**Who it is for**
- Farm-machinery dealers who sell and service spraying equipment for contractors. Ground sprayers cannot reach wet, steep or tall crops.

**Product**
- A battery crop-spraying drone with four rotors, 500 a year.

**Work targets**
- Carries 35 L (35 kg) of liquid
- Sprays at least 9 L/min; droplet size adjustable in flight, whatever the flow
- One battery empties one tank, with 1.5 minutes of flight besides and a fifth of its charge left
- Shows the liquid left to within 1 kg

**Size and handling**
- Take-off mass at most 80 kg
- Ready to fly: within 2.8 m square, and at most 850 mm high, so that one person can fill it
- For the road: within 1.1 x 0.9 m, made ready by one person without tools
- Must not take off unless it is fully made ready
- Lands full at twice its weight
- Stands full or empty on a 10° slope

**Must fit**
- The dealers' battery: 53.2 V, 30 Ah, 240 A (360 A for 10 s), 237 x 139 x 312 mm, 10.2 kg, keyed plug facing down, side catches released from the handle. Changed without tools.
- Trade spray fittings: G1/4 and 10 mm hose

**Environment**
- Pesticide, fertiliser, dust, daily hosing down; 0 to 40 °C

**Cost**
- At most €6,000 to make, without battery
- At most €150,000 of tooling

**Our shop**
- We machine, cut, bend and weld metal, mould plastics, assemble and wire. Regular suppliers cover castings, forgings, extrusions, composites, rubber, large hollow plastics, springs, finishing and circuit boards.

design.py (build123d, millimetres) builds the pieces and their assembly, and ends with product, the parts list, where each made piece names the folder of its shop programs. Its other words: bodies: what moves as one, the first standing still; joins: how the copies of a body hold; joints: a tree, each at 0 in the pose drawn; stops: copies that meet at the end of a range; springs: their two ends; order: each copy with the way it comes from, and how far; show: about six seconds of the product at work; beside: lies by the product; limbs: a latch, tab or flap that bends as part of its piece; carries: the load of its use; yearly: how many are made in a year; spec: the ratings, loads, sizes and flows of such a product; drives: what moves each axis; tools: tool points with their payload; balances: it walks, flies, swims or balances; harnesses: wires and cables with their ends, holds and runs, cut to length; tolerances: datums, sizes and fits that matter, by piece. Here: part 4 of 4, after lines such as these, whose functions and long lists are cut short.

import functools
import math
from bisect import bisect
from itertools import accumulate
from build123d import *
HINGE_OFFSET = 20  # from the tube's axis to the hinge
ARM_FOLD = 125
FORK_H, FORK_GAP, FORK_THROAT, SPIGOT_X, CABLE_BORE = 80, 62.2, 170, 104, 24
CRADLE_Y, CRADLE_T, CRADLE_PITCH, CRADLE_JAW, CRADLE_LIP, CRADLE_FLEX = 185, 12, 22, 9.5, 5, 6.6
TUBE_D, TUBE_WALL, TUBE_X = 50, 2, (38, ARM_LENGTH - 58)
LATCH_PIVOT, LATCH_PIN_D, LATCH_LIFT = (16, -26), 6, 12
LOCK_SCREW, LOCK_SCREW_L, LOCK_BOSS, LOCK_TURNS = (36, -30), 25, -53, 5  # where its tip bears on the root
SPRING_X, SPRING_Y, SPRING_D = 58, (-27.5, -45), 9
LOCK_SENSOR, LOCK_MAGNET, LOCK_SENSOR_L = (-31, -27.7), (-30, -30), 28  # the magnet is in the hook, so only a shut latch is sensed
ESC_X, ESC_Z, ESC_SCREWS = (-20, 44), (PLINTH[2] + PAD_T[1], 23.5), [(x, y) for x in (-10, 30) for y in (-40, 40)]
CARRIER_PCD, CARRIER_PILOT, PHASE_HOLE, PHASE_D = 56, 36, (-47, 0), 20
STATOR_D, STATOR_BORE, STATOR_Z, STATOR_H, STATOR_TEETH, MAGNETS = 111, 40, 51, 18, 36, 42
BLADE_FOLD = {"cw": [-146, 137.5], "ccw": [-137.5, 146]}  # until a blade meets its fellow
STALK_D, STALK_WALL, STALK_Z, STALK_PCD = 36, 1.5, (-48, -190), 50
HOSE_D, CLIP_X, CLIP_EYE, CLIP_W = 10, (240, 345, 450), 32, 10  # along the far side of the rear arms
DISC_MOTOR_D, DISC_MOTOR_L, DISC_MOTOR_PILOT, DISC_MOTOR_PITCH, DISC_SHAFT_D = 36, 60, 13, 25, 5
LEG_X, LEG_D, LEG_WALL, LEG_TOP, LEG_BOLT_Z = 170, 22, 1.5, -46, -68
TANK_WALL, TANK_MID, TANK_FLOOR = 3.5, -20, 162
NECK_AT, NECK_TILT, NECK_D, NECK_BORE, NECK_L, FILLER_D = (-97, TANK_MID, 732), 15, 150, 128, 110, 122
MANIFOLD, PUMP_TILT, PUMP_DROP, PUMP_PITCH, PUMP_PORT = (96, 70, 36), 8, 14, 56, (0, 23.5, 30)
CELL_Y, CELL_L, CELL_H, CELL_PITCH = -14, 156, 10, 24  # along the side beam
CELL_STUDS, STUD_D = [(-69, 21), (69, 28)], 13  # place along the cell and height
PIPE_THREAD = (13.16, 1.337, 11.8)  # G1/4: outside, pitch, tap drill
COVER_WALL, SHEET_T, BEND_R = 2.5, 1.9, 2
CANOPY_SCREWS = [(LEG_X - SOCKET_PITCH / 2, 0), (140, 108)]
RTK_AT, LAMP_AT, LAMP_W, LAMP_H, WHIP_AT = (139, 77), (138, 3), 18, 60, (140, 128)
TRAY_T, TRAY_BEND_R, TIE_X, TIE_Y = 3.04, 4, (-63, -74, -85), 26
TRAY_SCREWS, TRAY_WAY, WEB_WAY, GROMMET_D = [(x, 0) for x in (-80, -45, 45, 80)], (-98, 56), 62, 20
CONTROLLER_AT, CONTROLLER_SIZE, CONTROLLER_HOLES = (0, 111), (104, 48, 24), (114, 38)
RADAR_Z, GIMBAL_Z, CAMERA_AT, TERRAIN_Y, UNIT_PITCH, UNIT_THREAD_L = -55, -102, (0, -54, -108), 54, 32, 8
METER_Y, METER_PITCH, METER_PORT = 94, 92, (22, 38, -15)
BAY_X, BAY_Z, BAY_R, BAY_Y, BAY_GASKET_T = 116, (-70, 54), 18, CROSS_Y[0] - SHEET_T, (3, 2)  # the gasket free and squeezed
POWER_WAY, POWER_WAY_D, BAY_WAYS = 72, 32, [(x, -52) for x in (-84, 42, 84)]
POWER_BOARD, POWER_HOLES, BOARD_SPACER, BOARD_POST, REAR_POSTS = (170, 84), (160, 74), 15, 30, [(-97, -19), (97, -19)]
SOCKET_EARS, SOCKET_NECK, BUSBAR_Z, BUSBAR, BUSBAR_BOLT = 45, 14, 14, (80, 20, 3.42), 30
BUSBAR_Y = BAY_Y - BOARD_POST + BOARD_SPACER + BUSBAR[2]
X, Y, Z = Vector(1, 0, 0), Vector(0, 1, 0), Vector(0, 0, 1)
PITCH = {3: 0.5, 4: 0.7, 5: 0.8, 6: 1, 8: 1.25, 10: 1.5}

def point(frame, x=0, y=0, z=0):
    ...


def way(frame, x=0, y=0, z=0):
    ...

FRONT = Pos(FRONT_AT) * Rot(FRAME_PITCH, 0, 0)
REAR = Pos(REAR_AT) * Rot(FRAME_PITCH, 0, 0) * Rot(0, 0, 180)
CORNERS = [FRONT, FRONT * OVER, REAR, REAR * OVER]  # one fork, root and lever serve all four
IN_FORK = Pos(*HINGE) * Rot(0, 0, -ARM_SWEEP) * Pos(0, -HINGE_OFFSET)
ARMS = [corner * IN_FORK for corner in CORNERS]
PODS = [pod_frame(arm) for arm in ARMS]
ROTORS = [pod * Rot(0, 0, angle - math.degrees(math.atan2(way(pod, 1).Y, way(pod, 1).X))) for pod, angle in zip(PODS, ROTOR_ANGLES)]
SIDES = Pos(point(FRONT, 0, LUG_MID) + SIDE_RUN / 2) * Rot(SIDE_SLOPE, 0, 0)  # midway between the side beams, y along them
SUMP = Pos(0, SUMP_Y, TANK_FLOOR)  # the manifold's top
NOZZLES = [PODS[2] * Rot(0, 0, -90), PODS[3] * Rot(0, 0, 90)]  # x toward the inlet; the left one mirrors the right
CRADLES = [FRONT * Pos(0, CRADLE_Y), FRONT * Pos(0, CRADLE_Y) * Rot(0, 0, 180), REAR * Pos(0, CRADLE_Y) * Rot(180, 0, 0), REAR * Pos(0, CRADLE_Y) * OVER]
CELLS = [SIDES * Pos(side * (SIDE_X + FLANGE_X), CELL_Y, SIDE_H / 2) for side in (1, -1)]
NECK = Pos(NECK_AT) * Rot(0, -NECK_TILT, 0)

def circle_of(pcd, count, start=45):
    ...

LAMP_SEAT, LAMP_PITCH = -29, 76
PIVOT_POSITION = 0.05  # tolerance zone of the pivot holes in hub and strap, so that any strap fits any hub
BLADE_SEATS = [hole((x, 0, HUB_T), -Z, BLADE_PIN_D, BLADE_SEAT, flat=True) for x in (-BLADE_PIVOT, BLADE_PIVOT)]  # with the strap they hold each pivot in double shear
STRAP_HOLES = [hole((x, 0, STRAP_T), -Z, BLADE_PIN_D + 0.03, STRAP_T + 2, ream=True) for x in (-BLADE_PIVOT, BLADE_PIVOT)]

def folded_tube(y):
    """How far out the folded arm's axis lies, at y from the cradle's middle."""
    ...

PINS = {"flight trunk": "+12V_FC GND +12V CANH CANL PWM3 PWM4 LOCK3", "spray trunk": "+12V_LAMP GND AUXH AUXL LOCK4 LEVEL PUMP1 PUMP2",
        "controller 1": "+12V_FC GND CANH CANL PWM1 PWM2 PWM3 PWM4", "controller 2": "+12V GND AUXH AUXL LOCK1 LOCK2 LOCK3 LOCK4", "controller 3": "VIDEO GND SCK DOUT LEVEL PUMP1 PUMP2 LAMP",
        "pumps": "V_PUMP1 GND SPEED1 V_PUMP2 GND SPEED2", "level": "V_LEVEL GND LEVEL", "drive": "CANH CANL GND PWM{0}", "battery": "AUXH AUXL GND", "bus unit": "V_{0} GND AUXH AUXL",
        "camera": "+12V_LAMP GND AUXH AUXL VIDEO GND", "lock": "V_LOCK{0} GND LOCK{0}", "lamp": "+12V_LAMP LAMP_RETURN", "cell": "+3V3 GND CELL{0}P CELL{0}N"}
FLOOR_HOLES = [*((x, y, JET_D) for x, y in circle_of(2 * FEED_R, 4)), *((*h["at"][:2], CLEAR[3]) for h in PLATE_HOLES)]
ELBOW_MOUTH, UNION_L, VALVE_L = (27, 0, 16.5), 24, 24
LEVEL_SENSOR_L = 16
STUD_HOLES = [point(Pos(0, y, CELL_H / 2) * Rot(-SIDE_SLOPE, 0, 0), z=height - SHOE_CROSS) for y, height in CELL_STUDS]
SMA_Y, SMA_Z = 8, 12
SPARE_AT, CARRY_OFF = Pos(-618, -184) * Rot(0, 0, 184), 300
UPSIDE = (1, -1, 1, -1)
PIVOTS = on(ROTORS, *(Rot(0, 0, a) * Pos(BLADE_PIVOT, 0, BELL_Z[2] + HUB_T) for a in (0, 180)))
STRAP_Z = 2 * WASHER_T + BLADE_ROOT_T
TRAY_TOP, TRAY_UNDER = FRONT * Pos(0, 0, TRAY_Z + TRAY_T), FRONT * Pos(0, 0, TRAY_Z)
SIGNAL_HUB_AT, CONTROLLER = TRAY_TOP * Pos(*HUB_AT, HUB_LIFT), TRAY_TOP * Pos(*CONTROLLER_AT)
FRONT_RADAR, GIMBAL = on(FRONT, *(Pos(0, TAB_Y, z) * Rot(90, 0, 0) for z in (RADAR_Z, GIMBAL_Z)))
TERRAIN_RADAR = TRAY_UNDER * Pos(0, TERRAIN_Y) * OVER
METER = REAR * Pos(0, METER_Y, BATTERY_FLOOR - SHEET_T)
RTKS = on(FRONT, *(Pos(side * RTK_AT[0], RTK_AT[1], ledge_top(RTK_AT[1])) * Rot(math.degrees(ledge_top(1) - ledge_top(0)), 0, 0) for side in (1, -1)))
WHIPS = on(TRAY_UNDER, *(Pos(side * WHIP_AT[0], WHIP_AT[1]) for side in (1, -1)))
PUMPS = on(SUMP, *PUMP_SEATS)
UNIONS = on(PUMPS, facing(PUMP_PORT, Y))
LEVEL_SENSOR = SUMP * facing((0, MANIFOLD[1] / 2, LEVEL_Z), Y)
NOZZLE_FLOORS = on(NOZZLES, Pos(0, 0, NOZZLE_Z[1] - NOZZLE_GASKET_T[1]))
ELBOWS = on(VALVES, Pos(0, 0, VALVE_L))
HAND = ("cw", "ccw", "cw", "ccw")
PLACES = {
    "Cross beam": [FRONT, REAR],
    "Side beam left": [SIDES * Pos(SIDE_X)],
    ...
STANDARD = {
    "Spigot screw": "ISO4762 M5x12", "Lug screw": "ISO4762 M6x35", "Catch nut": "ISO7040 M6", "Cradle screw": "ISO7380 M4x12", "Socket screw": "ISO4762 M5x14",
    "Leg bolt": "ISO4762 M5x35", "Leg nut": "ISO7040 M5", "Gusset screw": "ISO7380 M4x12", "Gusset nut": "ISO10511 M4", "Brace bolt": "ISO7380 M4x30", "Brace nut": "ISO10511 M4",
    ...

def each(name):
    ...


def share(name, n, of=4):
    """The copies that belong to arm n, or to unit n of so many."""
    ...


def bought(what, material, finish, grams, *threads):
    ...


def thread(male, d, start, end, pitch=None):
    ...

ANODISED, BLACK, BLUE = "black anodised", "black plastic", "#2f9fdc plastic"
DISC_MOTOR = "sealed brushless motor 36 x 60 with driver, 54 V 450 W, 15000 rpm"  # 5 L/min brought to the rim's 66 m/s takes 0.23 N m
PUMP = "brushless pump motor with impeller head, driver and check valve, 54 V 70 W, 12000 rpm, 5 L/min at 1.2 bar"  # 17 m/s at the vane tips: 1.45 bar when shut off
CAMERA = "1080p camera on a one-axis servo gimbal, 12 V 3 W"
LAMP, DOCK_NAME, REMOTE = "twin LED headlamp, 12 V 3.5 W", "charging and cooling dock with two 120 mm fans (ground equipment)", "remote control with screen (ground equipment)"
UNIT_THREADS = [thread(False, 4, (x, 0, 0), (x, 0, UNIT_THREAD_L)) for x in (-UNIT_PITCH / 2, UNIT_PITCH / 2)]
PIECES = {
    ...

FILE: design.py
    "Disc motor": bought(DISC_MOTOR, "aluminium", "aluminium", 230, *(thread(False, 3, (x, y, 0), (x, y, 6)) for x, y in circle_of(DISC_MOTOR_PITCH, 2, 90))),
    "Disc shaft": bought(DISC_MOTOR, "stainless steel 420", "stainless steel", 8),
    "Pump": bought(PUMP, "PP", BLACK, 230, thread(False, PIPE_THREAD[0], PUMP_PORT, Vector(PUMP_PORT) - Y * 8.5, PIPE_THREAD[1])), "Impeller": bought(PUMP, "PP", "white plastic", 12),
    "Level sensor": bought("optical liquid level sensor M8 with O-ring, 12 V 10 mA", "PP", BLACK, 8, thread(True, 8, Z * 0, Z * -LEVEL_SENSOR_L)),
    "Flow meter": bought("two-channel electromagnetic flow meter, 12 V 1 W, CAN, 10 mm push-in ports", "PP", BLACK, 150),
    "Load cell": bought("double-ended beam load cell, 50 kg, 1000 ohm", "aluminium 7075-T6", "aluminium", 60, *(thread(False, 5, (0, y, 0), (0, y, CELL_H)) for y in (-CELL_PITCH / 2, CELL_PITCH / 2)),
                        *(thread(False, 4, at - X * STUD_D / 2, at + X * STUD_D / 2) for at in STUD_HOLES)),
    "Flight controller": bought("sealed flight controller with RTK receiver and radio, two supply inputs, two CAN buses, 12 V 5 W", "aluminium", "grey paint", 170),
    "Obstacle radar": bought("obstacle radar 77 GHz, 12 V 2 W, CAN", "PBT", BLACK, 110, *UNIT_THREADS), "Terrain radar": bought("terrain radar 24 GHz, 12 V 2 W, CAN", "PBT", BLACK, 80, *UNIT_THREADS),
    "Gimbal": bought(CAMERA, "PA6", BLACK, 45, *UNIT_THREADS), "Camera": bought(CAMERA, "aluminium", "#77746c paint", 50),
    "Radio antenna": bought("whip antenna 2.4 GHz with knuckle and M8 stud", "ABS", BLACK, 18, thread(True, 8, Z * 0, Z * 9)),
    "RTK antenna": bought("helical GNSS antenna 27 x 46 with M8 stud", "ASA", BLUE, 22, thread(True, 8, Z * 0, Z * -10)),
    "Lamp": bought(LAMP, "aluminium", "black paint", 28), "Lamp lens": bought(LAMP, "PC", "white plastic", 0.4),
    "Battery socket": bought("keyed battery socket with floating blades, 60 V 300 A (450 A for 10 s), M6 poles, CAN contacts", "PA6-GF30 V0", BLACK, 150, *(thread(False, 6, (0, BUSBAR_Y, z), (0, BUSBAR_Y + 11.5, z)) for z in (BUSBAR_Z, -BUSBAR_Z))),
    "Battery": bought("smart lithium battery pack 14S 53.2 V 30 Ah 240 A (360 A for 10 s), with fuse, BMS protection, thermistors, precharge, switch, keyed plug and a release bar in its handle", "aluminium", "#54534f paint", 10200),
    "Dock": bought(DOCK_NAME, "aluminium", "#5c5852 paint", 8800), "Fan guard": bought(DOCK_NAME, "steel", "#3b3a40 paint", 100),
    "Remote": bought(REMOTE, "PC-ABS", "#262626 plastic", 1100), "Remote screen": bought(REMOTE, "glass", "#cfdcec plastic", 80),
}

ARM_NUMBERS, PAIR = (1, 2, 3, 4), (1, 2)


def blades(n):
    return share(f"Blade {HAND[n - 1]}", (n + 1) // 2, 2)


def hinge(name, base, moves, frame, at=(0, 0, 0), axis=Z, **more):
    return {"name": name, "type": "hinge", "on": base, "moves": moves, "at": point(frame, *at), "axis": way(frame, *axis), **more}


BODIES = {"frame": ["Cross beam-1"], "camera": ["Camera-1"], "spare battery": ["Battery-2"]}
JOINTS = [hinge("camera tilt", "frame", "camera", FRONT, CAMERA_AT, X, range=[-10, 80]),
          {"name": "carry off", "type": "slide", "on": "frame", "moves": "spare battery", "at": SPARE_AT.position, "axis": -Y, "range": [0, CARRY_OFF], "loose": True}]
DRIVES = [{"joint": "camera tilt", "by": ["Gimbal-1", "Camera-1"], "rated": 0.1, "peak": 0.18, "speed": 90}]
JOINS = [*([foot, skid_copy, "press"] for foot, skid_copy in zip(each("Foot"), ["Skid left-1"] * 2 + ["Skid right-1"] * 2)),
         *([insert, "Tank-1", "press"] for insert in each("Tank insert")), *(["Battery-1", guide, "snap"] for guide in each("Battery guide")),
         *([nut, "Cross beam-1", "crimp"] for nut in each("Tray nut")), *([nut, "Cross beam-2", "crimp"] for nut in each("Ear nut") + each("Post nut")),
         *([nut, f"Busbar-{n}", "crimp"] for n in PAIR for nut in share("Terminal nut", n, 2)),
         ["Bay gasket-1", "Bay plate-1", "glue"], ["Cap gasket-1", "Filler cap-1", "press"], ["Vent valve-1", "Filler cap-1", "snap"],
         ["Filler cap-1", "Tank-1", "snap"]]  # a bayonet that turns 45 degrees over a detent
STOPS, SPRINGS, LIMBS = [], [], []
for n, arm, pod in zip(ARM_NUMBERS, ARMS, PODS):
    BODIES[f"arm {n}"] = [c for name in ("Arm root", "Hinge pin", "Keeper screw", "Latch pin", "Latch spring", "Arm tube", "Tube screw", "Pod top", "Pod bottom", "Pod screw", "Speed controller",
                                        "Controller screw", "Thermal pad", "Stator carrier", "Carrier screw", "Stator core", "Stator winding", "Bearing outer ring", "Bearing spring") for c in share(name, n)]
    BODIES[f"rotor {n}"] = [c for name in ("Motor bell", "Magnet ring", "Motor shaft", "Shaft spacer", "Bearing sleeve", "Shaft washer", "Shaft screw", "Bearing inner ring", "Propeller hub", "Hub screw",
                                          "Blade washer", "Hub strap", "Wave washer", "Blade screw") for c in share(name, n)]
    BODIES[f"latch {n}"] = [f"Latch lever-{n}", f"Lock magnet-{n}"]
    BODIES[f"lock {n}"], unlocked = [f"Lock screw-{n}"], {f"lock {n}": 360 * LOCK_TURNS}
    parked = round((90 - math.degrees(math.atan2(*(way(ROTORS[n - 1], 1).dot(way(pod, *v)) for v in (Y, X))))) % 180 - 90, 1)  # blades along the arm
    JOINTS += [hinge(f"fold {n}", "frame", f"arm {n}", arm, (0, HINGE_OFFSET), range=[0, ARM_FOLD], after={**unlocked, f"latch {n}": LATCH_LIFT, f"cradle {n}": CRADLE_FLEX, f"rotor {n}": parked, **({"carry off": CARRY_OFF} if n == 3 else {})},
                     holds_by=[f"Latch lever-{n}", f"Catch pin-{n}"]),
               hinge(f"latch {n}", f"arm {n}", f"latch {n}", arm, LATCH_PIVOT, range=[0, LATCH_LIFT], after=unlocked),
               hinge(f"lock {n}", f"latch {n}", f"lock {n}", arm, (LOCK_SCREW[0], LOCK_BOSS), -Y, type="screw", pitch=PITCH[6], range=[0, 360 * LOCK_TURNS]),
               hinge(f"rotor {n}", f"arm {n}", f"rotor {n}", pod, Z * STATOR_Z)]
    for k, copy in enumerate(blades(n)):
        name = f"blade {n}{'ab'[k]}"
        BODIES[name] = [copy, share("Blade bush", n)[k]]
        JOINTS.append(hinge(name, f"rotor {n}", name, PIVOTS[2 * n - 2 + k], Z * STRAP_Z / 2, range=BLADE_FOLD[HAND[n - 1]], holds_by=[share("Blade washer", n)[2 * k + 1], copy]))
    DRIVES.append({"joint": f"rotor {n}", "by": [f"Stator core-{n}", f"Magnet ring-{n}"], "rated": 7.5, "peak": 15, "speed": 3800 * 6})
    STOPS += [{"joint": f"fold {n}", "at": 0, "between": [f"Arm root-{n}", f"Catch pin-{n}"]}, {"joint": f"fold {n}", "at": ARM_FOLD, "between": [f"Arm tube-{n}", f"Arm cradle-{n}"]},
              {"joint": f"latch {n}", "at": 0, "between": [f"Latch lever-{n}", f"Catch pin-{n}"]}, {"joint": f"latch {n}", "at": LATCH_LIFT, "between": [f"Latch lever-{n}", f"Arm root-{n}"]}]
    LIMBS.append({"name": f"cradle {n}", "of": f"Arm cradle-{n}", "box": [[folded_tube(0) - 40, -CRADLE_T, 0], [folded_tube(0) + 30, CRADLE_T, 40]], "range": [0, CRADLE_FLEX],
                  "at": point(CRADLES[n - 1], folded_tube(0) - (TUBE_D + CRADLE_JAW) / 2), "axis": way(CRADLES[n - 1], 0, -1)})
    SPRINGS.append({"copy": f"Latch spring-{n}", "from": [f"arm {n}", point(arm, SPRING_X, SPRING_Y[0])], "to": [f"latch {n}", point(arm, SPRING_X, SPRING_Y[1])]})
    JOINS += [*([c, f"Hinge fork-{n}", "press"] for c in share("Hinge bush", n)), [f"Latch pin-{n}", f"Arm root-{n}", "press"], [f"Lock magnet-{n}", f"Latch lever-{n}", "glue"],
              [f"Arm tube-{n}", f"Arm root-{n}", "glue"], [f"Pod bottom-{n}", f"Arm tube-{n}", "clamp"], [f"Stator core-{n}", f"Stator carrier-{n}", "glue"],
              [f"Magnet ring-{n}", f"Motor bell-{n}", "glue"], [f"Motor shaft-{n}", f"Motor bell-{n}", "press"],
              *([c, f"Hinge fork-{n}", "press"] for c in share("Lug dowel", n) + share("Spigot dowel", n)), [f"Thermal pad-{n}", f"Speed controller-{n}", "glue"],
              [share("Bearing outer ring", n)[0], f"Stator carrier-{n}", "press"], *([bush, copy, "press"] for bush, copy in zip(share("Blade bush", n), blades(n)))]
for n in PAIR:
    BODIES[f"arm {n + 2}"] += [c for name in ("Hose clip", "Stalk mount", "Mount screw", "Nozzle stalk", "Stalk screw", "Nozzle body", "Drip valve", "Hose elbow", "Nozzle gasket", "Nozzle plate", "Plate screw", "Disc motor", "Disc motor screw")
                               for c in share(name, n, 2)]
    JOINS += [[clip, f"Arm tube-{n + 2}", "press"] for clip in share("Hose clip", n, 2)]
    BODIES[f"disc {n}"] = [f"Spray disc-{n}", f"Disc shaft-{n}", f"Disc set screw-{n}"]
    BODIES[f"impeller {n}"] = [f"Impeller-{n}"]
    JOINTS += [hinge(f"spray disc {n}", f"arm {n + 2}", f"disc {n}", NOZZLE_FLOORS[n - 1]), hinge(f"pump {n}", "frame", f"impeller {n}", PUMPS[n - 1], Z * 50)]
    DRIVES += [{"joint": f"spray disc {n}", "by": [f"Disc motor-{n}", f"Disc shaft-{n}"], "rated": 0.25, "peak": 0.35, "speed": 15000 * 6},
               {"joint": f"pump {n}", "by": [f"Pump-{n}", f"Impeller-{n}"], "rated": 0.045, "peak": 0.09, "speed": 12000 * 6}]


# Order of assembly

def put(names, direction=None, travel=40, **more):
    return {"put": [names] if isinstance(names, str) else names, **({} if direction is None else {"from": direction, "travel": travel}), **more}


def axial(*names, travel=None, sign=1):
    """Steps that bring each copy in along its own z; a screw comes from just beyond its length."""
    steps = {}
    for copy in (c for name in names for c in (each(name) if name in PLACES else [name])):
        piece, _, k = copy.rpartition("-")
        direction = way(PLACES[piece][int(k) - 1], z=sign)
        length = STANDARD.get(piece, "").partition("x")[2]
        steps.setdefault((piece, *(round(v, 3) for v in direction)), put([], direction, travel or float(length or 8) + 2))["put"].append(copy)
    return list(steps.values())


def group(name, *steps):
    return {"group": name, "steps": list(steps)}


def fork_steps(n):
    corner = CORNERS[n - 1]
    return [group(f"fork {n}", put(f"Hinge fork-{n}"), *axial(*share("Hinge bush", n), travel=14), *axial(f"Lock sensor-{n}", travel=32),
                  *axial(f"Catch pin-{n}", travel=95), *axial(f"Catch nut-{n}", travel=14)),
            put(f"@fork {n}", way(corner, 1), 50), *axial(*share("Spigot dowel", n), travel=20), *axial(*share("Spigot screw", n))]


def lug_steps(n):
    return [*axial(*share("Lug dowel", n), *share("Lug sleeve", n), travel=42), *axial(*share("Lug screw", n))]


def nozzle_steps(n):
    down = way(NOZZLES[n - 1], z=-1)
    return [put(f"Stalk mount-{n}", down), *axial(*share("Mount screw", n, 2)), put(f"Nozzle stalk-{n}", down), put(f"Nozzle body-{n}", down), *axial(*share("Stalk screw", n, 2), f"Drip valve-{n}", f"Hose elbow-{n}"),
            group(f"atomiser {n}", put([f"Disc motor-{n}", f"Disc shaft-{n}"]), put(f"Nozzle plate-{n}", down), *axial(*share("Disc motor screw", n, 2))),
            put(f"Nozzle gasket-{n}", down), put(f"@atomiser {n}", down, 70), *axial(*share("Plate screw", n, 2)), put(f"Spray disc-{n}", down), *axial(f"Disc set screw-{n}")]


def arm_steps(n):
    arm, up = ARMS[n - 1], way(PODS[n - 1], z=1)
    lower, upper = map(list, zip(share("Bearing outer ring", n), share("Bearing inner ring", n)))
    return [group(f"bell {n}", put(f"Motor bell-{n}"), put(f"Magnet ring-{n}", -up), put(f"Motor shaft-{n}", up, 60), put(f"Shaft spacer-{n}", -up, 50)),
            group(f"motor {n}", put(f"Stator carrier-{n}"), put(lower, -up), put(f"Bearing sleeve-{n}", up), put(f"Bearing spring-{n}", up), put(upper, up), put([f"Stator core-{n}", f"Stator winding-{n}"], up), put(f"@bell {n}", up, 60),
                  *axial(f"Shaft washer-{n}", f"Shaft screw-{n}")),
            group(f"power unit {n}", put(f"Pod top-{n}"), put(f"@motor {n}", up), *axial(*share("Carrier screw", n)), put(f"Speed controller-{n}", -up), *axial(*share("Controller screw", n)),
                  put(f"Thermal pad-{n}", -up)),
            *([group(f"nozzle {n}", put(f"Pod bottom-{n}"), *nozzle_steps(n - 2))] if n > 2 else []),
            group(f"arm {n}", put(f"Arm root-{n}"), put(f"Arm tube-{n}", way(arm, 1), 80), *axial(*share("Tube screw", n), f"Latch spring-{n}"),
                  *(put(clip, way(arm, 1), TUBE_X[1] + CLIP_W - x) for clip, x in zip(share("Hose clip", n - 2, 2), CLIP_X) if n > 2),
                  put(f"Latch lever-{n}", way(arm, 0, -1)), *axial(f"Latch pin-{n}", travel=65), *axial(f"Lock magnet-{n}"), *axial(f"Lock screw-{n}", travel=28),
                  put(f"@power unit {n}", up), put(f"@nozzle {n}" if n > 2 else f"Pod bottom-{n}", -up), *axial(*share("Pod screw", n))),
            put(f"@arm {n}", path=[way(arm, 0, -1) * 8, way(arm, 1) * 80]), *axial(*share("Hinge pin", n), travel=32), *axial(*share("Keeper screw", n))]


def propeller_steps(n):
    washers, up = share("Blade washer", n), way(PODS[n - 1], z=1)
    bushed = [step for copy, bush in zip(blades(n), share("Blade bush", n)) for step in (group(f"bushed {copy}", put(copy), put(bush, up)), put(f"@bushed {copy}", up, 10))]
    return [*axial(f"Propeller hub-{n}", *share("Hub screw", n), *washers[::2]), *bushed, *axial(*washers[1::2], f"Hub strap-{n}", *share("Wave washer", n)), *axial(*share("Blade screw", n), travel=39)]


FRAME_UP, AHEAD = way(FRONT, z=1), way(FRONT, 0, -1)
ORDER = [
    put("Cross beam-1"), *axial("Tray nut", "Grommet-1", "Grommet-2", "Large grommet-1", "Large grommet-2"), *fork_steps(1), *fork_steps(2),
    *(step for n, name, side, cradles in ((1, "left", 1, (1, 4)), (2, "right", -1, (2, 3))) for step in (
        group(f"{name} side", put(f"Side beam {name}-1"), *axial(f"Load cell-{n}"), *axial(*share("Cell screw", n, 2), travel=65), put([f"Arm cradle-{k}" for k in cradles], X * side),
              *axial(*(c for k in cradles for c in share("Cradle screw", k)), travel=38)), put(f"@{name} side", X * side), *lug_steps(n))),
    group("rear bulkhead", put("Cross beam-2"), *axial("Ear nut", "Post nut", "Large grommet-3", "Large grommet-4", travel=12), *fork_steps(3), *fork_steps(4)), put("@rear bulkhead", -AHEAD, 100), *lug_steps(3), *lug_steps(4),
    group("avionics", put("Avionics tray-1"), *axial("Grommet-3", "Grommet-4", "Obstacle radar"), put(["Gimbal-1", "Camera-1"], AHEAD), *axial(*each("Sensor screw")[:4]),
          *axial("Terrain radar", *each("Sensor screw")[4:], "Board standoff", *each("Standoff screw")[:4], "Signal hub", *each("Board screw")[:4], "Flight controller", "Flight controller screw", "Flight controller nut"),
          *axial("Radio antenna", travel=14, sign=-1), *axial("Antenna nut-1", "Antenna nut-2", "Post washer", "Cover post", "Post screw")),
    put("@avionics", -FRAME_UP, 110), *axial("Tray screw", "Canopy post"),
    *axial("Leg socket", "Socket screw"),
    *(step for n, name in ((1, "left"), (2, "right")) for step in (group(f"{name} skid", put(f"Skid {name}-1"), put(share("Foot", n, 2), along=f"Skid {name}-1")), put(f"@{name} skid", -FRAME_UP, 50))),
    *axial("Leg bolt", "Leg nut"), *axial("Gusset clamp A-1", "Gusset clamp B-2", "Tee clamp-1", "Tee clamp-4", travel=20), *axial("Front brace", "Rear brace", travel=30, sign=-1),
    *axial("Gusset clamp A-2", "Gusset clamp B-1", "Tee clamp-2", "Tee clamp-3", travel=20), *axial("Gusset screw", "Gusset nut", "Brace bolt", "Brace nut", "Clamp bolt", "Clamp nut"),
    group("battery bay", put("Battery hanger-1"), *axial("Battery guide", "Guide screw", "Guide nut"), put("Flow meter-1", -FRAME_UP), *axial("Meter screw", "Meter nut")),
    put("@battery bay", FRAME_UP, 260), *axial("Hanger screw", travel=65), *axial("Hanger nut"),
    group("bay wall", put("Bay plate-1"), *axial("Bay grommet", "Board post", *each("Standoff screw")[4:])), put("@bay wall", -AHEAD), *axial("Bay post", travel=14),
    *(group(f"bar {n}", put(f"Busbar-{n}"), *axial(*share("Terminal nut", n, 2))) for n in PAIR),
    put("Battery socket-1", FRAME_UP, 90), *axial("Ear screw", "Bay gasket"), *(put(f"@bar {n}", -AHEAD) for n in PAIR), *axial("Pole spacer", travel=12), *axial("Power board", "Pole screw", *each("Board screw")[4:]),
    *(step for n in ARM_NUMBERS for step in arm_steps(n)), *axial("Terminal screw", travel=35),
    group("nose", put("Canopy-1"), *(put([f"Lamp-{n}", *share("Lamp lens", n, 2)], -AHEAD, 25) for n in PAIR), *axial("Lamp screw"), *axial("RTK antenna", travel=14), *axial("Antenna nut-3", "Antenna nut-4")),
    put("@nose", AHEAD, 220), *axial("Canopy screw"),
    group("pump set", put("Manifold-1"), *axial("Sump seal", "Level sensor", "Pump seal", travel=50),
          group("drain plug", put("Strainer-1"), put("Strainer seal-1", Z)), put("@drain plug", -Z),
          *(put([f"Pump-{n}", f"Impeller-{n}"], way(PUMPS[n - 1], z=1)) for n in PAIR), *axial("Pump screw", "Hose union")),
    group("tank", put("Tank-1"), *axial("Tank insert", travel=15, sign=-1), *axial("Tank shoe", "Shoe screw"), put("@pump set", -Z, 60), *axial("Manifold screw"),
          group("cap", put("Filler cap-1"), *axial("Vent valve", travel=15), *axial("Cap gasket", travel=40, sign=-1)), put("@cap", way(NECK, z=1), turn={"at": NECK_AT, "axis": way(NECK, z=1), "angle": 45})),
    put("@tank", Z, 560), *axial("Tank screw"), put("Rear cover-1", -AHEAD, 100), *axial("Rear cover screw"),
    *(step for n in ARM_NUMBERS for step in propeller_steps(n)),
    put("Battery-1", FRAME_UP, 300), put("Battery-2", Z, 20), put(["Dock-1", *each("Fan guard")], Z, 20), put(["Remote-1", "Remote screen-1"], Z, 20),
]

# Rails  VBAT 53.2 V, 240 A: battery, blade socket, two busbars. The pack has the main fuse, and pulling it isolates all. Its BMS is the switch; in flight it only warns.
#        The flight controller holds the sum of the currents within the pack's 360 A burst, 1.4 times the full weight in thrust. A rotor's peak torque is for steering, never all four at once.
#        Power board: V_PUMP1 and V_PUMP2, 53.2 V, 3 A fuses. Three 12 V converters of 1 A, each behind its own fuse: +12V_FC feeds the flight controller alone; +12V is its second supply,
#        and feeds each sensor through a resettable fuse; +12V_LAMP feeds lamps and camera. Signal hub: +3V3, 0.1 A.
# Rotor motors   speed controller in each pod: 50 A in hover and commands by "Arm", 61 A out by "Phases". Their CAN bus (250 kbit/s, for its 1 m stubs) has no other node; if it fails, each follows its own PWM line.
# Disc motors    nozzle outlet of the rear speed controllers, by "Nozzle".
# Pumps, level   own drivers; supply, speed and level by "Payload" to the power board, and on by "Trunk".
# Arm locks      "Lock": front ones to the hub, rear ones to the power board.
# Load cells     HX711 on the hub, by "Load cell". Lamps: MOSFET on the hub, by "Lamp".
# On the AUX bus flow meter and battery at the power board; both radars, the camera and the flight controller at the hub. The antennas have their coax.
# Every plug on the boards latches and is sealed (JST JWPF). The grommets of the power bay are filled with neutral silicone round their cables.

def end(copy, by, frame, at, out, row=None, **more):
    return {"on": copy, "by": by, "at": point(frame, *at), "out": way(frame, *out), **({} if row is None else {"row": way(frame, *row)}), **more}


def socket(board, number):
    return {"board": f"{board}-1", "ref": f"J{number}", "keyed": "by label and length"}


def tie(copy, frame, at, along):
    return {"tie": copy, "at": point(frame, *at), "along": way(frame, *along)}


def led(frame, side, *points):
    return [point(frame, side * x, y, z) for x, y, z in points]


def colour(net):
    return "black" if net in ("GND", "LAMP_RETURN") else "red" if net.startswith(("+", "V_")) else {"CANH": "yellow", "CANL": "green", "AUXH": "orange", "AUXL": "blue"}.get(net, "white")


def jacketed(nets, first, last, amps=0.1, mm2=0.14, d=None):
    """A cable whose cores go pin to pin; the cores of each bus are a twisted pair."""
    nets = nets.split()
    cores = [[net, str(k + 1), str(k + 1), colour(net), amps if colour(net) in ("red", "black") else 0.02] for k, net in enumerate(nets)]
    return {"kind": f"{len(nets)}x{mm2} flexible cable", "d": d or round(2.2 + 0.3 * len(nets), 1), "from": first, "to": last, "cores": cores}


def lead(name, after, first, last, nets, route, holds=(), **size):
    return {"name": name, "after": after, "ends": {"a": first, "b": last}, "holds": dict(holds), "runs": [["a", *route, "b"]], "cables": [jacketed(nets, "a", "b", **size)]}


def ready_made(name, after, first, last, kind, d, route, holds=()):
    return {"name": name, "after": after, "ends": {"a": first, "b": last}, "holds": dict(holds), "runs": [["a", *route, "b"]], "cables": [{"kind": kind, "d": d, "from": "a", "to": "b"}]}


def potted(k, x=0, z=0):
    """The silicone in a grommet of the power bay, which also takes the pull off the plugs."""
    return {"by": "glue", "on": f"Bay grommet-{k + 1}", "at": point(REAR, BAY_WAYS[k][0] + x, BAY_Y + SHEET_T / 2, BAY_WAYS[k][1] + z), "along": way(REAR, 0, 1)}


def arm_wiring(n):
    """Power and bus pass the hinge and the tube in one braided sleeve. The power leaves its bay through the rear beam and the rear fork."""
    front, side, arm, pod = n < 3, UPSIDE[n - 1], ARMS[n - 1], PODS[n - 1]
    rear_side, controller, fitted = -side if front else side, f"Speed controller-{n}", f"Keeper screw-{2 * n}"
    beam = f"Side beam {'left' if side > 0 else 'right'}-1"
    in_arm = [point(arm, x, y) for x, y in ((0, 8), (45, 0), (300, 0), (TUBE_X[1] - 30, 0))]
    poles, splay = (("plus", 1, 1), ("minus", 2, -1)), -0.35 if front else 0.35  # two lugs lie under each screw
    rings = {pole: end(f"Busbar-{k}", "ring M5", REAR, (rear_side * BUSBAR_BOLT, BUSBAR_Y - BUSBAR[2], z * BUSBAR_Z), (rear_side, 0, z * splay), -Y) for pole, k, z in poles}
    if front:
        holds = {"pair": {"at": point(REAR, rear_side * 125, 6, 0), "along": way(REAR, rear_side)},
                 **{f"tie {k}": tie(beam, SIDES, (side * 184, y, -31.8), -Y) for k, y in enumerate((135, 25, -55, -190))},
                 "post": tie(f"Cover post-{n}", FRONT, (side * (CANOPY_SCREWS[1][0] + 6.6), CANOPY_SCREWS[1][1], -4), -Z)}
        runs = [*([pole, 105, *led(REAR, rear_side, (POWER_WAY - 5, -15, 3.5 * z)), "pair"] for pole, _, z in poles),
                {"via": ["pair", 235, *led(REAR, rear_side, (172, 6, 0), (202, 34, -8), (202, 75, -22)), "tie 0", 111, "tie 1", 81, "tie 2", 136, "tie 3",
                         795, *led(FRONT, side, (204, 55, -22), (202, 15, -6)), *in_arm, "drive"], "cover": "braid"},
                ["bus", 165, *led(FRONT, side, (75, 70, 28), (135, 100, 24)), "post"],
                {"via": ["post", 140, *led(FRONT, side, (157, 115, -26)), *led(SIDES, side, (158, -165, -26), (172, -146, -44), (184, -165, -42)), "tie 3"], "cover": "braid"}]  # it passes the tray's edge
    else:
        holds = {"pair": {"at": point(REAR, side * 140, -5, 0), "along": way(REAR, side)},
                 "post": tie(f"Bay post-{5 - n}", REAR, (side * REAR_POSTS[1][0], -62, REAR_POSTS[1][1] + 6.2), Y)}
        runs = [*([pole, 119, *led(REAR, side, (POWER_WAY + 2, -18, 7.5 * z), (SPIGOT_X, -2.5, 6.5 * z)), "pair"] for pole, _, z in poles), ["bus", 54, "post", 117, *led(REAR, side, (POWER_WAY + 9, -17, 0), (SPIGOT_X, -6, 0)), "pair"],
                {"via": ["pair", 737, *led(REAR, side, (176, -5, 0)), *in_arm, "drive"], "cover": "braid"}]
    yield {"name": f"Arm {n}", "after": fitted, "holds": holds, "runs": runs,
           "ends": {**rings, "bus": socket("Signal hub", n + 2) if front else socket("Power board", n + 5), "drive": end(controller, "lead", pod, (ESC_X[0], 0, 5.5), -X, Y, pitch=6.6)},
           "wires": [["VBAT", "plus.1", "drive.5", "AWG8 silicone red", 50 if front else 58], ["GND", "minus.1", "drive.6", "AWG8 silicone black", 50 if front else 58]],
           "cables": [jacketed(PINS["drive"].format(n), "bus", "drive")]}
    yield {"name": f"Phases {n}", "after": controller, "runs": [["a", 46, "b"]], "wires": [[f"PHASE {p}", f"a.{k + 1}", f"b.{k + 1}", "AWG8 silicone black", 61] for k, p in enumerate("UVW")],
           "ends": {"a": end(f"Stator winding-{n}", "lead", pod, (*PHASE_HOLE, STATOR_Z - 4.5), -Z, Y, pitch=6.6), "b": end(controller, "solder", pod, (ESC_X[0], 0, 17), -X, Y, pitch=7)}}
    sensor = CORNERS[n - 1] * Pos(point(IN_FORK, *LOCK_SENSOR, side * (FORK_H / 2 + 2.2)))
    if front:
        route, out = [150, *led(FRONT, side, (100, 62, 30)), "pad", 46], (-3, 5.2)
        holds = {"pad": {"by": "tape", "on": f"Hinge fork-{n}", "at": point(FRONT, side * 160, 10, FORK_H / 2 + 1.8), "along": way(FRONT, side * 0.4, -1)}}
    else:
        route, out = [85, "wall", 170, *led(REAR, side, (105, 0, -46), (128, -22, -34), (134, -24, 14))], X * -6
        holds = {"wall": potted(1 + side, side * 4.4, 4.4)}
    yield lead(f"Lock {n}", fitted, socket("Signal hub", n + 6) if front else socket("Power board", n + 3), end(f"Lock sensor-{n}", "lead", sensor, out, out), PINS["lock"].format(n), route, holds, amps=0.01)


def side_wiring(n, side):
    """What each side has once; side 1 is the left."""
    hub, rear, nozzle = "Signal hub", 5 - n, 3 - n
    yield lead(f"Load cell {n}", "@avionics", socket(hub, n + 8), end(f"Load cell-{n}", "lead", CELLS[n - 1], (0, -CELL_L / 2, CELL_H / 2), -Y), PINS["cell"].format(n),
               [265, *led(FRONT, side, (75, 80, 26), (150, 88, 26), (174, 135, 4))], amps=0.01)
    yield lead(f"Lamp {n}", "@nose", socket(hub, n + 4), end(f"Lamp-{n}", "lead", FRONT, (side * (LAMP_AT[0] - LAMP_W / 2), LAMP_SEAT - 4, LAMP_AT[1]), X * -side), PINS["lamp"],
               [155, *led(FRONT, side, (WEB_WAY, 34, 14), (WEB_WAY, 16, 2), (POWER_WAY, -16, 0), (95, -34, 3))], amps=0.3)
    aerial = lambda y: end("Flight controller-1", "SMA", CONTROLLER, (side * (CONTROLLER_SIZE[0] / 2 + 5), y, SMA_Z), X * side, keyed="by label and length")
    yield ready_made(f"Radio coax {n}", "Antenna nut-1", aerial(SMA_Y), end(f"Radio antenna-{n}", "lead", WHIPS[n - 1], Z * 9, Z), "coax RG178", 1.8, [90, *led(FRONT, side, (124, 126, -4))])
    yield ready_made(f"RTK coax {n}", "@nose", aerial(-SMA_Y), end(f"RTK antenna-{n}", "lead", RTKS[n - 1], Z * -10, -Z), "coax RG178", 1.8, [125, *led(FRONT, side, (120, 92, -6))])
    x, y, z = METER_PORT
    port = lambda sign: end("Flow meter-1", "fitting", METER, (-side * x, sign * y, z), Y * sign)
    yield ready_made(f"Pump hose {n}", "@tank", end(f"Hose union-{n}", "fitting", UNIONS[n - 1], Z * UNION_L, Z), port(1), HOSE, HOSE_D, [211])
    arm, stalk = ARMS[rear - 1], NOZZLES[nozzle - 1]
    leg = REAR * Pos(-side * LEG_X, 0, -112) * Rot(0, 0, -side * 45)
    holds = {"leg": tie(f"Skid {'left' if side > 0 else 'right'}-1", leg, (0, -(LEG_D + HOSE_D) / 2 - 0.3), Z),
             **{f"arm {k}": {"by": share("Hose clip", nozzle, 2)[k], "at": point(arm, at, -CLIP_EYE), "along": way(arm, 1)} for k, at in enumerate(CLIP_X)},
             "stalk": tie(f"Nozzle stalk-{nozzle}", stalk, ((STALK_D + HOSE_D) / 2 + 0.3, 0, -135), -Z)}
    yield ready_made(f"Arm hose {n}", "@tank", port(-1), end(f"Hose elbow-{nozzle}", "fitting", ELBOWS[nozzle - 1], ELBOW_MOUTH, X), HOSE, HOSE_D,
                     [266, *led(REAR, -side, (60, -14, -136), (135, -28, -166)), "leg", 380, *led(REAR, -side, (245, -45, -58)), point(arm, 110, -32, side * 24), "arm 0", 106, "arm 1", 106, "arm 2", 290,
                      *(point(stalk, u, side * v, w) for u, v, w in ((47, 126, -8), (48, 66, -40), (36, 20, -72))), "stalk", 118], holds)
    yield {"name": f"Nozzle {nozzle}", "after": f"@atomiser {nozzle}", "runs": [["a", 218, "b"]],
           "ends": {"a": end(f"Disc motor-{nozzle}", "lead", NOZZLE_FLOORS[nozzle - 1], Z * DISC_MOTOR_L, Z, Y), "b": end(f"Speed controller-{rear}", "Superseal 3", PODS[rear - 1], Z * ESC_Z[0], -Z, Y)},
           "wires": [[net, f"a.{k + 1}", f"b.{k + 1}", f"AWG{gauge} silicone {colour(net)}", amps] for k, (net, gauge, amps) in enumerate((("+53V", 16, 9.2), ("GND", 16, 9.2), ("SPEED", 20, 0.02)))]}


def body_wiring():
    hub, (x, y) = "Signal hub", TRAY_WAY
    trunks = {"flight": (3, 1, 0.9), "spray": (11, 14, 0.85)}  # sockets on the power board and the hub, and amps
    yield {"name": "Trunk", "after": "Board screw-8",
           "ends": {f"{name} {place}": socket(board, number) for name, row in trunks.items() for place, board, number in zip(("rear", "front"), ("Power board", hub), row)},
           "holds": {"wall": potted(0, 2.2, -2.2), **{f"tie {k}": tie("Side beam left-1", SIDES, (171, at, -30), -Y) for k, at in enumerate((135, -145))},
                     **{f"pad {k}": {"by": "tape", "on": "Side beam left-1", "at": point(SIDES, 171, at, -30), "along": way(SIDES, 0, -1)} for k, at in enumerate((45, -50))}, "fan": {"at": point(FRONT, -x, y, -20), "along": FRAME_UP}},
           "runs": [*([f"{name} rear", length, "wall"] for name, length in zip(trunks, (116, 108))), *(["fan", length, f"{name} front"] for name, length in zip(trunks, (87, 87))),
                    ["wall", 238, *led(REAR, -1, (86, -2, -55), (112, 9, -56), (146, 30, -54), (168, 70, -42)), "tie 0", 91, "pad 0", 96, "pad 1", 96, "tie 1", 145, *led(FRONT, 1, (140, 92, -68), (-x, y, -42)), "fan"]],
           "cables": [jacketed(PINS[f"{name} trunk"], f"{name} rear", f"{name} front", amps) for name, (_, _, amps) in trunks.items()]}
    down = lambda u, v: led(FRONT, 1, (-66, y + 3 * v, 26), (x + u, y + v, -18), (x + u, y + v, -38))
    for name, number, frame, at, nets, (before, after), u, v, k in (("Obstacle radar", 11, FRONT_RADAR, (-28, -8, 10), "bus unit", (170, 95), 2, -4, 0), ("Gimbal", 13, GIMBAL, (-25, 8, 5), "camera", (170, 128), -4, 1, 1)):
        yield lead(name, "Board screw-1", socket(hub, number), end(f"{name}-1", "lead", frame, at, -X), PINS[nets].format("RADAR1"), [before, *down(u, v), "tray", after],
                   {"tray": tie("Avionics tray-1", TRAY_UNDER, (sum(TIE_X[k:k + 2]) / 2, TIE_Y, -2.2), -Y)}, amps=0.25)
    yield lead("Terrain radar", "Board screw-1", socket(hub, 12), end("Terrain radar-1", "lead", TERRAIN_RADAR, (38, 4, 13), X), PINS["bus unit"].format("RADAR2"), [195, *down(2, 4)], amps=0.25)
    for n, number in enumerate((2, 15, 16), 1):
        yield {"name": f"Controller {n}", "after": "Flight controller-1", "runs": [["a", 70, "b"]],
               "ends": {"a": socket(hub, number), "b": end("Flight controller-1", "lead", CONTROLLER, (32 - 16 * n, -16, CONTROLLER_SIZE[2] - 5), Z, X)},
               "wires": [[net, f"a.{k + 1}", f"b.{k + 1}", f"AWG26 {colour(net)}", 0.45 if k < 2 else 0.02] for k, net in enumerate(PINS[f"controller {n}"].split())]}
    yield lead("Flow meter", "Board screw-8", socket("Power board", 5), end("Flow meter-1", "lead", METER, (0, -24, -10), -Y), PINS["bus unit"].format("METER"),
               [90, "wall", 175, *led(REAR, 1, (60, 6, -85), (15, 14, -122))], {"wall": potted(2, -4.3, -4.3)})
    yield lead("Battery bus", "Board screw-8", socket("Power board", 10), end("Battery socket-1", "lead", REAR, (SOCKET_NECK, -26, 42), X), PINS["battery"], [150, *led(REAR, 1, (50, -50, 46), (55, -80, 26))])
    units = {**{f"pump {n}": end(f"Pump-{n}", "lead", PUMPS[n - 1], (0, 17.5, 62), Y) for n in PAIR}, "sensor": end("Level sensor-1", "lead", LEVEL_SENSOR, Z * 9, Z)}
    pins = [(plug, k + 1, net) for plug in ("pumps", "level") for k, net in enumerate(PINS[plug].split())]
    yield {"name": "Payload", "after": "@tank", "ends": {"pumps": socket("Power board", 4), "level": socket("Power board", 12), **units},
           "holds": {"wall": potted(1, 0, -4.5), "pad": {"by": "tape", "on": "Battery hanger-1", "at": point(METER, 70, 0, -3), "along": way(METER, 0, 1)}, "fan": {"at": (-40, 110, 225), "along": (0.3, -1, -1)}},
           "runs": [["pumps", 90, "wall"], ["level", 78, "wall"], {"via": ["wall", 150, *led(REAR, 1, (52, 6, -85), (64, 22, -124)), "pad", 125, "fan"], "cover": "braid"},
                    *({"via": ["fan", length, unit], "cover": "sleeve"} for unit, length in zip(units, (230, 180, 135)))],
           "wires": [[net, f"{plug}.{pin}", f"{list(units)[k // 3]}.{k % 3 + 1}", f"AWG24 silicone {colour(net)}", 1.3 if k in (0, 1, 3, 4) else 0.02] for k, (plug, pin, net) in enumerate(pins)]}


HOSE = "black PU hose 10x8"
HARNESSES = [*(h for n in ARM_NUMBERS for h in arm_wiring(n)), *(h for n, side in zip(PAIR, (1, -1)) for h in side_wiring(n, side)), *body_wiring()]

SPRAYING = {**{f"rotor {n}": 2160 * (1 if hand == "ccw" else -1) for n, hand in zip(ARM_NUMBERS, HAND)}, **{f"{name} {n}": 4320 for name in ("spray disc", "pump") for n in PAIR}}
FOLDS = [joint for joint in JOINTS if joint["name"].startswith("fold")]

product = {
    "name": "35 L agricultural spraying quadcopter",
    "yearly": 500,
    "pieces": PIECES,
    "bodies": BODIES,
    "joins": JOINS,
    "joints": JOINTS,
    "stops": STOPS,
    "springs": SPRINGS,
    "limbs": LIMBS,
    "drives": DRIVES,
    "tools": [{"on": "Tank-1", "at": [0, TANK_MID, 440], "payload_kg": 35}],
    "balances": True,
    "beside": ["Battery-2", "Dock-1", *each("Fan guard"), "Remote-1", "Remote screen-1"],
    "carries": [{"on": ["Tank-1"], "newtons": 343}],
    "tolerances": {**{name: {"features": [{"at": Vector(h["at"]) - Z, "d": h["d"], "position": PIVOT_POSITION} for h in holes]} for name, holes in (("Propeller hub", BLADE_SEATS), ("Hub strap", STRAP_HOLES))},
                   "together": [["Hinge fork", f"Side beam {side}"] for side in ("left", "right")]},
    "order": ORDER,
    "harnesses": HARNESSES,
    "show": [{"move": {**SPRAYING, "camera tilt": 70}, "seconds": 3, "steady": True},
             {"move": {"camera tilt": 0, **{f"lock {n}": 360 * LOCK_TURNS for n in ARM_NUMBERS}}, "seconds": 0.5},
             {"move": {name: SPRAYING.get(name, 0) + angle for fold in FOLDS for name, angle in fold["after"].items()}, "seconds": 0.6},
             {"move": {fold["name"]: ARM_FOLD for fold in FOLDS}, "seconds": 1.4},
             {"move": {fold["name"]: 0 for fold in FOLDS}, "seconds": 1.2},
             {"move": {f"{name} {n}": 0 for name in ("latch", "cradle") for n in ARM_NUMBERS}, "seconds": 0.3},
             {"move": {f"lock {n}": 0 for n in ARM_NUMBERS}, "seconds": 0.4}],
    "spec": {"grams": 25000 + 10200, "volts": 53.2,  # the aircraft and one battery, without what stands beside it
             "flows": [*({"of": "water", "bar": 0.06, "in": point(SUMP, z=-4), "out": point(union, z=UNION_L - 2), "bore": 4} for union in UNIONS),
                       *({"of": "water", "bar": 1, "in": point(elbow, *(Vector(ELBOW_MOUTH) - X * 2)), "out": point(floor, *FLOOR_HOLES[0][:2], -1), "bore": 4} for elbow, floor in zip(ELBOWS, NOZZLE_FLOORS))]},
}
